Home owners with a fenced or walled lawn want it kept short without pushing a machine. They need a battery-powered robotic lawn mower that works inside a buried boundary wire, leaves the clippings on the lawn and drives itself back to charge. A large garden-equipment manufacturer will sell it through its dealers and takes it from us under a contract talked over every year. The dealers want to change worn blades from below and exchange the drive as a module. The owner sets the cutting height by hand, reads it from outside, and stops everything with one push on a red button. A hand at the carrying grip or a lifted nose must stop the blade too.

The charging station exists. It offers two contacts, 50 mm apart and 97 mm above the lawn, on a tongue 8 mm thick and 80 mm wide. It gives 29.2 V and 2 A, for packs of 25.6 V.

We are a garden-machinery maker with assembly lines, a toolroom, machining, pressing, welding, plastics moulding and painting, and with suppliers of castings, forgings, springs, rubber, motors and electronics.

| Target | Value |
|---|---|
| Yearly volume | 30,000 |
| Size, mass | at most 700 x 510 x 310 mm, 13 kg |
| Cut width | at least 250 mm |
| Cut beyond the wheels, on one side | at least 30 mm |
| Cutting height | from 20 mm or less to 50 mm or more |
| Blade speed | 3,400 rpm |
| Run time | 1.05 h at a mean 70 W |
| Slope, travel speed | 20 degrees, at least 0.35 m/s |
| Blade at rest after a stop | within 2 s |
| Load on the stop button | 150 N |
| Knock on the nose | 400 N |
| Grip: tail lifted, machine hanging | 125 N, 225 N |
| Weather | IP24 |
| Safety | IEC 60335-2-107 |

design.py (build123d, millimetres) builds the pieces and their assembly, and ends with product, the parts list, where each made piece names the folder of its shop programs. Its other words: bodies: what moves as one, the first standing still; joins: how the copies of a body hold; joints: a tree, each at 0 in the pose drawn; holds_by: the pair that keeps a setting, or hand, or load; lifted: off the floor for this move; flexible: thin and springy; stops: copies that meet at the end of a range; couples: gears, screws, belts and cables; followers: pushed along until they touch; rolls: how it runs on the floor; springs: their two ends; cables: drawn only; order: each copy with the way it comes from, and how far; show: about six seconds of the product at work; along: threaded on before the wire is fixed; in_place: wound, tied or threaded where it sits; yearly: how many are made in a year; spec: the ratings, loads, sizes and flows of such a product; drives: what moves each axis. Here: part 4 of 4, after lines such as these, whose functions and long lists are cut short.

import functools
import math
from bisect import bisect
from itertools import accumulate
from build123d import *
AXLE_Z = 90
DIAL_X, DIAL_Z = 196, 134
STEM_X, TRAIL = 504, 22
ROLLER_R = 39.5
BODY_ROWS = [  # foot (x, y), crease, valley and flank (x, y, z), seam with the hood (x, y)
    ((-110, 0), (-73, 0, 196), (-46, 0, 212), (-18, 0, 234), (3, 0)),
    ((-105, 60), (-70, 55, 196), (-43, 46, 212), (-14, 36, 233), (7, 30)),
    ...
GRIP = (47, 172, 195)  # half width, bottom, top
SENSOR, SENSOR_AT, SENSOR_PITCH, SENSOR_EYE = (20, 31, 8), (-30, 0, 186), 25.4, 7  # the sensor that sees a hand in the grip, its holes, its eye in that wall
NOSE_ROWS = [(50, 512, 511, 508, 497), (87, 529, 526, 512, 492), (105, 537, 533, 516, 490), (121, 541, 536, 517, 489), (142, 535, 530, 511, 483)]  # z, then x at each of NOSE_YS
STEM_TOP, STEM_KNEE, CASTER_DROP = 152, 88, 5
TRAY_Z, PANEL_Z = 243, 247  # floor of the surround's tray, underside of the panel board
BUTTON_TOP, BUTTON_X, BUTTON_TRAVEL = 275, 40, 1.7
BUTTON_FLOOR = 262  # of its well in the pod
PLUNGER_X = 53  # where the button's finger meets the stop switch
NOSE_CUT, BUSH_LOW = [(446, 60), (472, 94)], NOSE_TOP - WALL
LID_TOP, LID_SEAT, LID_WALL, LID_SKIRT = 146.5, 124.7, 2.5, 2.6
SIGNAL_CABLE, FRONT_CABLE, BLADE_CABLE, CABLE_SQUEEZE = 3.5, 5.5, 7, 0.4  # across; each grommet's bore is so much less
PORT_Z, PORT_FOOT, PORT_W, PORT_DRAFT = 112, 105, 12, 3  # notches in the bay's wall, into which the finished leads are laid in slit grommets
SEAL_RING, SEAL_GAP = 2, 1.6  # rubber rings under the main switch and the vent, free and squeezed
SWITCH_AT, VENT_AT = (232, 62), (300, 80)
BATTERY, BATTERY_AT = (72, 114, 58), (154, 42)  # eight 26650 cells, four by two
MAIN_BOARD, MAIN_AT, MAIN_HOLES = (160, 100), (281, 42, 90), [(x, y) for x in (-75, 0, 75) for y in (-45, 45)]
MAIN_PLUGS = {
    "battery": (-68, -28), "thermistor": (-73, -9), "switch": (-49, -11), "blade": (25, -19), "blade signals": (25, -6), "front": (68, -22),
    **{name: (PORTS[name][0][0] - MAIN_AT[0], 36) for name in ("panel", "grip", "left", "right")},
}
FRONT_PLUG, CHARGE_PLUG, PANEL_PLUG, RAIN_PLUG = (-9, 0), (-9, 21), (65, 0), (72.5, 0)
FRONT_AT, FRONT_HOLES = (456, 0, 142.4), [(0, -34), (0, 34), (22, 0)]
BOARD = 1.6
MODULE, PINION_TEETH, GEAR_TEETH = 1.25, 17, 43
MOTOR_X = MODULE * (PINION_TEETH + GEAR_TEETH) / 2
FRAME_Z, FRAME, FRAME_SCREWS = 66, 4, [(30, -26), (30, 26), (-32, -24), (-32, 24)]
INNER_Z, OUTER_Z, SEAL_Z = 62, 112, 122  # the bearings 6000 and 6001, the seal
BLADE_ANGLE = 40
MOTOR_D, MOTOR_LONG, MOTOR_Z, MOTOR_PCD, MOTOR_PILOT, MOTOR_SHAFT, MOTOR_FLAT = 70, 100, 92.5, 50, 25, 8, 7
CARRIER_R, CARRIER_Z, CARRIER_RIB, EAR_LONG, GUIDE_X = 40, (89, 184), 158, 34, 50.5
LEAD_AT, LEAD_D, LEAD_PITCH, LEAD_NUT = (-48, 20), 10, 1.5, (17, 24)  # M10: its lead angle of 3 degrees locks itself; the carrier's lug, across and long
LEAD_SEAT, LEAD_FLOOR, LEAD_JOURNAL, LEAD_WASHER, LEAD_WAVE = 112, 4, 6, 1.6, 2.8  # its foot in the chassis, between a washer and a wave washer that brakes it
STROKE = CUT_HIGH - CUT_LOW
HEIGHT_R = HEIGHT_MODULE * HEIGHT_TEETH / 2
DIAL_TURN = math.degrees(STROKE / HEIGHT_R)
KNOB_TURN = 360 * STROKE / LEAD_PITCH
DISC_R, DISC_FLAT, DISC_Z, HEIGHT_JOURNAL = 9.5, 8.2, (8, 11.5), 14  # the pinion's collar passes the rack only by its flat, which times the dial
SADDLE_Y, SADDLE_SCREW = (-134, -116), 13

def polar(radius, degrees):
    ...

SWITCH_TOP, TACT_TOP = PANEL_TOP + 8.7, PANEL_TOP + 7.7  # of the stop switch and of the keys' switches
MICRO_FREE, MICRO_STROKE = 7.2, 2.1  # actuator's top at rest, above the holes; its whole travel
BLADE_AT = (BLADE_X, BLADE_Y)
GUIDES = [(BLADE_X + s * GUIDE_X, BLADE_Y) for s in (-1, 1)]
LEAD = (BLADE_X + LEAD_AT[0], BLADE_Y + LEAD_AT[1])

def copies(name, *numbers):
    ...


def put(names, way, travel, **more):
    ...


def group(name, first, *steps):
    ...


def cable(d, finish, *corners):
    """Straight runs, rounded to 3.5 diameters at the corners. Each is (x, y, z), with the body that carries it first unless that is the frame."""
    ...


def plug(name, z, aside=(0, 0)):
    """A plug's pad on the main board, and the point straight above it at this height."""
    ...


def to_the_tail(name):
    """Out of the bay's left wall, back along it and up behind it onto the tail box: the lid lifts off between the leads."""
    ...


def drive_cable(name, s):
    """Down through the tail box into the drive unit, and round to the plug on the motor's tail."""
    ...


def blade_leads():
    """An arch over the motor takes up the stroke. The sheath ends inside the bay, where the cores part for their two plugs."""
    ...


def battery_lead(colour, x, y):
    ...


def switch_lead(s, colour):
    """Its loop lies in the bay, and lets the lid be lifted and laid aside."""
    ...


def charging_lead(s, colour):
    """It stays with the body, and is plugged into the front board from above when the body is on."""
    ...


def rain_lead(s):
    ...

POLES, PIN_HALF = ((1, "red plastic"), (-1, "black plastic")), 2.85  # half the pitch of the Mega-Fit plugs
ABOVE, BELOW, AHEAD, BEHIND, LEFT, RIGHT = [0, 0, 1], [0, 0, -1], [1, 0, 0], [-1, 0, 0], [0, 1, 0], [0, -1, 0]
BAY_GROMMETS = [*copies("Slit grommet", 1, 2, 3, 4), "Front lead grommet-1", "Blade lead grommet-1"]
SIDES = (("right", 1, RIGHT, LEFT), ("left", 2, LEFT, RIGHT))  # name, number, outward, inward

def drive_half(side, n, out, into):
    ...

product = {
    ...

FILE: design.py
    "bodies": {
        "frame": ["Chassis-1"],
        **{f"{side} wheel": [f"{name}-{n}" for name in ("Wheel shaft", "Drive gear", "Wheel bearing inner ring", "Frame bearing inner ring", "Wheel", "Tread", "Wheel shim", "Wheel cover", "Wheel trim")] + copies("Circlip", 2 * n - 1, 2 * n) for side, n, *_ in SIDES},
        **{f"{side} pinion": [f"Drive motor shaft-{n}", f"Drive pinion-{n}"] for side, n, *_ in SIDES},
        "carrier": ["Motor carrier-1", "Blade guard-1", "Blade motor-1", *copies("Motor screw, thread lock", 1, 2, 3, 4)],
        "blade": ["Blade motor rotor-1", "Coupling-1", "Set screw, thread lock-1", "Blade hub-1", "Blade-1", *copies("Housing screw", 34, 35)],
        "dial": ["Height pinion-1", "Height dial-1", "Knob clip-1"], "knob": ["Lead screw-1", "Height knob-1", "Foot washer-1", "Foot screw, thread lock-1"],
        "caster": ["Caster stem-1", *copies("Spring pin", 1, 2, 3), *copies("Caster washer", 1, 3, 4, 5), "Lift magnet-1", "Axle cap-1"],
        "roller": ["Roller inner half-1", "Roller outer half-1"],
        "stop button": ["Stop button-1", "Button washer-1", "Board screw-10"], "stop plunger": ["Stop switch plunger-1"], "rocker": ["Main switch rocker-1"],
    },
    "joins": [
        *(join for _, n, *_ in SIDES for join in (
            [f"Case tolerance ring-{n}", f"Drive case-{n}", "press"], [f"Wheel bearing outer ring-{n}", f"Case tolerance ring-{n}", "press"],
            [f"Frame tolerance ring-{n}", f"Gear frame-{n}", "press"], [f"Frame bearing outer ring-{n}", f"Frame tolerance ring-{n}", "press"], [f"Shaft seal-{n}", f"Drive case-{n}", "press"],
            [f"Wheel bearing inner ring-{n}", f"Wheel shaft-{n}", "press"], [f"Frame bearing inner ring-{n}", f"Wheel shaft-{n}", "press"],  # the seats are ground to k5 and drawn at their nominal size
            [f"Drive pinion-{n}", f"Drive motor shaft-{n}", "glue"],
            [f"Circlip-{2 * n - 1}", f"Wheel shaft-{n}", "snap"], [f"Circlip-{2 * n}", f"Wheel shaft-{n}", "snap"], [f"Cable grommet-{n}", f"Drive case-{n}", "snap"],
            [f"Tread-{n}", f"Wheel-{n}", "overmould"], [f"Wheel cover-{n}", f"Wheel-{n}", "snap"], [f"Wheel trim-{n}", f"Wheel cover-{n}", "glue"],
            [f"Guide rod-{n}", "Chassis-1", "press"], [f"Caster bush-{n}", "Chassis-1", "press"], [f"Spring pin-{n}", "Caster stem-1", "press"])),
        *([name, "Body-1", "snap"] for name in copies("Grommet", *range(1, 7))), ["Height knob-1", "Lead screw-1", "press"],
        *(["Hood-1", f"Grommet-{n}", "press"] for n in (1, 2, 3, 4)), *(["Panel surround-1", f"Grommet-{n}", "press"] for n in (5, 6)),  # the rubber grips the pegs, and they pull out by hand
        ["Blade hub-1", "Coupling-1", "snap"], ["Knob clip-1", "Height dial-1", "press"], ["Knob clip-1", "Height pinion-1", "press"],
        ["Dial bezel-1", "Body-1", "press"],  # a light taper fit; its collar and the dial keep it in place
        ["Roller inner half-1", "Roller outer half-1", "weld"], ["Axle cap-1", "Caster stem-1", "press"], ["Spring pin-3", "Caster stem-1", "press"], ["Lift magnet-1", "Caster stem-1", "glue"],
        ["Battery pad-1", "Battery-1", "glue"], ["Main switch-1", "Bay lid-1", "snap"], ["Vent plug-1", "Bay lid-1", "snap"], ["Stop switch terminals-1", "Panel board-1", "solder"],
    ],
    "joints": [
        *({"name": f"{side} drive", "type": "hinge", "on": "frame", "moves": f"{side} wheel", "at": [0, out[1] * OUTER_Z, AXLE_Z], "axis": LEFT} for side, _, out, _ in SIDES),
        *({"name": f"{side} motor", "type": "hinge", "on": "frame", "moves": f"{side} pinion", "at": [-out[1] * MOTOR_X, out[1] * FRAME_Z, AXLE_Z], "axis": LEFT} for side, _, out, _ in SIDES),
        {"name": "height knob", "type": "hinge", "on": "frame", "moves": "knob", "at": [*LEAD, LEAD_SEAT], "axis": ABOVE, "range": [0, KNOB_TURN], "holds_by": ["Wave washer-1", "Foot washer-1"]},
        {"name": "height dial", "type": "hinge", "on": "frame", "moves": "dial", "at": [DIAL_X, sum(SADDLE_Y) / 2, DIAL_Z], "axis": RIGHT, "range": [0, DIAL_TURN]},
        {"name": "cutting height", "type": "slide", "on": "frame", "moves": "carrier", "at": [*GUIDES[0], CARRIER_Z[1] - EAR_LONG / 2], "axis": ABOVE, "range": [-STROKE, 0]},
        {"name": "blade", "type": "hinge", "on": "carrier", "moves": "blade", "at": [*BLADE_AT, MOTOR_Z], "axis": ABOVE},
        {"name": "caster", "type": "turn-slide", "on": "frame", "moves": "caster", "at": [STEM_X, 0, BUSH_LOW], "axis": ABOVE, "range": [-CASTER_DROP, 0], "holds_by": "load", "lifted": True},
        {"name": "caster roll", "type": "hinge", "on": "caster", "moves": "roller", "at": [STEM_X - TRAIL, 0, ROLLER_R], "axis": LEFT},
        {"name": "stop button", "type": "slide", "on": "frame", "moves": "stop button", "at": [BUTTON_X, 0, BUTTON_FLOOR], "axis": BELOW, "range": [0, BUTTON_TRAVEL]},
        {"name": "stop switch", "type": "slide", "on": "frame", "moves": "stop plunger", "at": [PLUNGER_X, 0, SWITCH_TOP], "axis": BELOW, "range": [0, MICRO_STROKE]},
        {"name": "main switch", "type": "hinge", "on": "frame", "moves": "rocker", "at": [*SWITCH_AT, LID_TOP + SEAL_GAP], "axis": BEHIND, "range": [0, 20], "holds_by": ["Main switch rocker-1", "Main switch-1"]},
    ],
    "stops": [
        {"joint": "cutting height", "at": 0, "between": ["Motor carrier-1", "Lead screw-1"]}, {"joint": "cutting height", "at": -STROKE, "between": ["Motor carrier-1", "Chassis-1"]},
        {"joint": "caster.slide", "at": 0, "between": ["Caster washer-1", "Caster bush-1"]}, {"joint": "caster.slide", "at": -CASTER_DROP, "between": ["Spring pin-2", "Caster washer-2"]},
        {"joint": "stop button", "at": 0, "between": ["Button washer-1", "Control pod-1"]}, {"joint": "stop button", "at": BUTTON_TRAVEL, "between": ["Stop button-1", "Control pod-1"]},
    ],
    "couples": [
        *({"follows": f"{side} motor", "drive": f"{side} drive", "ratio": -GEAR_TEETH / PINION_TEETH, "between": [f"Drive pinion-{n}", f"Drive gear-{n}"]} for side, n, *_ in SIDES),
        {"follows": "cutting height", "drive": "height knob", "ratio": -LEAD_PITCH / 360, "between": ["Motor carrier-1", "Lead screw-1"]},
        {"follows": "height dial", "drive": "cutting height", "ratio": -math.degrees(1 / HEIGHT_R), "between": ["Height pinion-1", "Motor carrier-1"]},
    ],
    "followers": [{"joint": "stop switch", "between": ["Stop switch plunger-1", "Stop button-1"], "toward": -1}],
    "springs": [{"copy": "Stop spring-1", "from": ["frame", [BUTTON_X, 0, BUTTON_FLOOR]], "to": ["stop button", [BUTTON_X, 0, BUTTON_TOP - 2]]}],
    "drives": [
        *({"joint": f"{side} drive", "by": [f"Drive gearbox-{n}", f"Drive motor shaft-{n}"], "rated": 3.5, "peak": 7, "speed": 260} for side, n, *_ in SIDES),
        {"joint": "blade", "by": ["Blade motor-1", "Blade motor rotor-1"], "rated": 0.56, "peak": 1.1, "speed": 20400},
    ],
    "rolls": {"along": AHEAD, "wheels": [["right drive", "Tread-1"], ["left drive", "Tread-2"], ["caster roll", "Roller inner half-1"]]},
    # Rails: battery 25.6 V, 24 A at most (two cores of 1.5 mm2 a pole, and a pair for its thermistor) -> 15 A fuse -> power rail. The station gives 29.2 V, 2 A, behind its own fuse.
    #   Battery -> 1 A fuse -> main switch -> the relay's coil. The main switch or the station feeds the step-down converter (5 V, 0.5 A) and the regulator (3.3 V, 0.2 A), so a flat pack is charged.
    # Stop: the stop switch, the grip sensor, the blade's current trip (22 A) and, after an RC delay of 0.2 s, the lift sensor clear a flip-flop, which only a new start sets again. Without the processor it cuts the wheels' rail,
    #   shuts the blade's MOSFET and drops the relay (40 A), whose rest contact brakes the blade through 0.24 ohm: 30 A at first, at rest within 2 s of the relay's drop, also with a warm motor or the main switch off.
    # Drive motors, 1.2 A rated and 2.4 A peak: an H-bridge each (3.6 A) with a shunt, behind a soft-start switch; one channel of each encoder on an input; five cores to each.
    # Blade motor, 10 A rated and 18 A while it runs up: a MOSFET (100 A) with gate driver and shunt; two cores of 1.5 mm2, and four thin ones for its Hall encoder and thermistor.
    # Panel (keys, lamps, stop switch, radio, rain electrodes; 3.3 V only): six cores. Grip sensor: three. Front board (two wire coils, lift sensor, the charging pair): seven.
    # Each lead comes finished, with the keyed plug of its socket, and is laid into its slit grommet; the plugs aren't drawn
    "cables": [
        *(battery_lead(colour, s * PIN_HALF, y) for s, colour in POLES for y in (-PIN_HALF, PIN_HALF)),
        cable(2.4, "grey plastic", *plug("thermistor", 122), (BATTERY_AT[0] + BATTERY[0] / 2, MAIN_AT[1] + MAIN_PLUGS["thermistor"][1], 122)),
        *(lead(*pole) for lead in (switch_lead, charging_lead) for pole in POLES),
        drive_cable("right", 1), drive_cable("left", -1), *blade_leads(), rain_lead(1), rain_lead(-1),
        cable(SIGNAL_CABLE, "grey plastic", *to_the_tail("panel"), (78, 30, 193), (84, -34, 196), (46, -34, 212), (*PANEL_PLUG, 216), (*PANEL_PLUG, PANEL_Z)),  # with a loop, to plug it in
        cable(SIGNAL_CABLE, "grey plastic", *to_the_tail("grip"), (68, 37, 190), (5, 0, 190), (SENSOR_AT[0] + SENSOR[0] / 2, 0, SENSOR_AT[2] + SENSOR[2] / 2)),
        cable(FRONT_CABLE, "grey plastic", *plug("front", PORT_Z), (397, 20, PORT_Z), (400, 8, 173), *((FRONT_AT[0] + FRONT_PLUG[0], 0, z) for z in (173, FRONT_AT[2] + BOARD))),
    ],
    "order": [
        *(step for side in SIDES for step in drive_half(*side)),
        group("drive unit", "@right half", put("Drive gasket-1", LEFT, 70), put("@left half", LEFT, 130), put(copies("Housing screw", 18, 19), RIGHT, 20), put(copies("Housing screw", 20, 21), LEFT, 20)),
        group("dial", "Height dial-1", put("Knob clip-1", LEFT, 15)),
        group("roller", "Roller inner half-1", put("Roller outer half-1", LEFT, 15)),
        group("caster", "Caster stem-1", put("Spring pin-3", AHEAD, 20), put("Caster washer-4", LEFT, 70), put("@roller", LEFT, 80), put("Caster washer-3", LEFT, 15), put("Axle cap-1", LEFT, 15), put("Spring pin-1", LEFT, 20), put("Caster washer-1", ABOVE, 60)),
        group("lead screw", "Lead screw-1", put("Height knob-1", ABOVE, 25)),
        group("cutting unit", "Motor carrier-1", put(["Blade motor-1", "Blade motor rotor-1"], ABOVE, 130), put("Coupling-1", BELOW, 35), put("Set screw, thread lock-1", [*polar(1, BLADE_ANGLE), 0], 20),
              put("@lead screw", ABOVE, 100)),
        group("blade", "Blade hub-1", put("Blade-1", BELOW, 20), put(copies("Housing screw", 34, 35), BELOW, 20)),
        group("lid", "Bay lid-1", put("Bay gasket-1", BELOW, 15), put(["Switch seal-1", "Vent seal-1"], ABOVE, 10),
              put(["Main switch-1", "Main switch rocker-1"], ABOVE, 30), put("Vent plug-1", ABOVE, 15)),
        group("nose", "Nose insert-1", put(copies("Charging contact", 1, 2), AHEAD, 30), put(copies("M3 screw", 3, 4, 5, 6), AHEAD, 40), put(copies("Ring terminal", 3, 4), BEHIND, 20), put(copies("M3 lock nut", 3, 4, 5, 6), BEHIND, 20)),
        group("body", "Body-1", put("@nose", AHEAD, 70), put(copies("Housing screw", 32, 33), BEHIND, 20)),
        group("pod", "Control pod-1", put("Stop spring-1", ABOVE, 20), put("Stop button-1", ABOVE, 25), put("Button washer-1", BELOW, 20), put("Board screw-10", BELOW, 30), put("Keypad-1", BELOW, 30)),
        group("panel board", "Panel board-1", put(["Stop switch-1", "Stop switch terminals-1", "Stop switch plunger-1"], ABOVE, 15)),
        group("panel", "Panel surround-1", put(copies("M3 screw", 1, 2), ABOVE, 20), put(copies("Ring terminal", 1, 2), BELOW, 20), put(copies("M3 lock nut", 1, 2), BELOW, 20), put("@panel board", ABOVE, 30), put("@pod", ABOVE, 30),
              put(copies("Pod screw", 1, 2, 3, 4), BELOW, 30)),
        *(group(f"{side} wheel", f"Wheel-{n}", {"put": [f"Tread-{n}"], "in_place": "poured"}) for side, n, *_ in SIDES),  # the tread is injected round the wheel in a second mould
        *(group(f"{side} cover", f"Wheel cover-{n}", put(f"Wheel trim-{n}", out, 15)) for side, n, out, _ in SIDES),
        {"put": ["Chassis-1"]}, put("Caster bush-1", BELOW, 50), put("Caster bush-2", ABOVE, 20), put(copies("Guide rod", 1, 2), ABOVE, 40), put("Thrust washer-1", ABOVE, 30),
        put("@caster", BELOW, 100), put("Caster washer-2", ABOVE, 25), put("Spring pin-2", LEFT, 20), put("Caster washer-5", ABOVE, 15), put("Lift magnet-1", ABOVE, 15),
        put("@cutting unit", ABOVE, 140), put("Wave washer-1", BELOW, 80), put("Foot washer-1", BELOW, 80), put("Foot screw, thread lock-1", BELOW, 90),
        put("Blade guard-1", BELOW, 70), put(copies("Motor screw, thread lock", 1, 2, 3, 4), BELOW, 50),
        {"put": ["Height pinion-1"], "path": [[0, DISC_Z[0] + 0.8, 0], [0, 0, 70]]}, put("Bearing cap-1", ABOVE, 70), put(copies("Housing screw", 30, 31), ABOVE, 70),
        put("@drive unit", BELOW, 110), put(copies("Housing screw", 14, 15, 16, 17), ABOVE, 60),
        put("Main board-1", ABOVE, 50), put(copies("Board screw", *range(1, 7)), ABOVE, 50), put("Front board-1", ABOVE, 20), put(copies("Board screw", 7, 8, 9), ABOVE, 20), put("Battery-1", ABOVE, 60), put("Battery pad-1", ABOVE, 15),
        put("Grip sensor-1", ABOVE, 20), put(copies("Sensor screw", 1, 2), ABOVE, 30), put(BAY_GROMMETS, ABOVE, 30), put("@lid", ABOVE, 80), put(copies("Housing screw", *range(7, 14)), ABOVE, 40),
        put("@body", ABOVE, 200), put(copies("Housing screw", *range(1, 7)), ABOVE, 50), put(copies("Housing screw", 36, 37), BEHIND, 60), put(copies("Grommet", *range(1, 7)), ABOVE, 40),
        put("Dial bezel-1", RIGHT, 40), put("@dial", RIGHT, 40), put("@panel", ABOVE, 60),
        *(step for side, n, out, _ in SIDES for step in (put(f"@{side} wheel", out, 100), put(f"Wheel shim-{n}", out, 20), put(f"Circlip-{2 * n}", out, 20), put(f"@{side} cover", out, 25))),
        put("@blade", BELOW, 60), put("Hood-1", ABOVE, 160),
    ],
    "show": [
        {"move": {"height knob": 7200}, "seconds": 1},
        {"move": {"blade": 2160, "roll": 400}, "seconds": 2.4, "steady": True},
        {"move": {"blade": 2880, "caster.turn": 180}, "seconds": 0.6, "steady": True},
        {"move": {"blade": 3960, "roll": 200}, "seconds": 1.2, "steady": True},
        {"move": {"stop button": BUTTON_TRAVEL, "blade": 4140}, "seconds": 0.4},
        {"move": {"stop button": 0, "height knob": 0}, "seconds": 0.8},
    ],
    "spec": {
        "size": [630, 460, 275], "grams": 11400, "volts": 25.6, "watts": 70, "run_hours": 1.05, "ip": 24, "use": "lawn mower, outdoor", "rpm": 3400,
        "loads": [  # a stalled wheel, a hand on the height knob and on the stop button, twice what the grip takes as it lifts the tail and as the mower hangs from it, a bump at full speed
            {"joint": "right drive", "newton_metres": 7}, {"joint": "height knob", "newton_metres": 1}, {"joint": "stop button", "newtons": 150},
            *({"on": "Body-1", "newtons": force, "way": way, "at": [BODY_ROWS[0][1][0], 0, GRIP[2]]} for force, way in ((125, ABOVE), (225, BEHIND))),
            {"on": "Nose insert-1", "newtons": 400, "way": BEHIND, "at": [NOSE_ROWS[3][1], 0, NOSE_ROWS[3][0]]},
        ],
    },
}
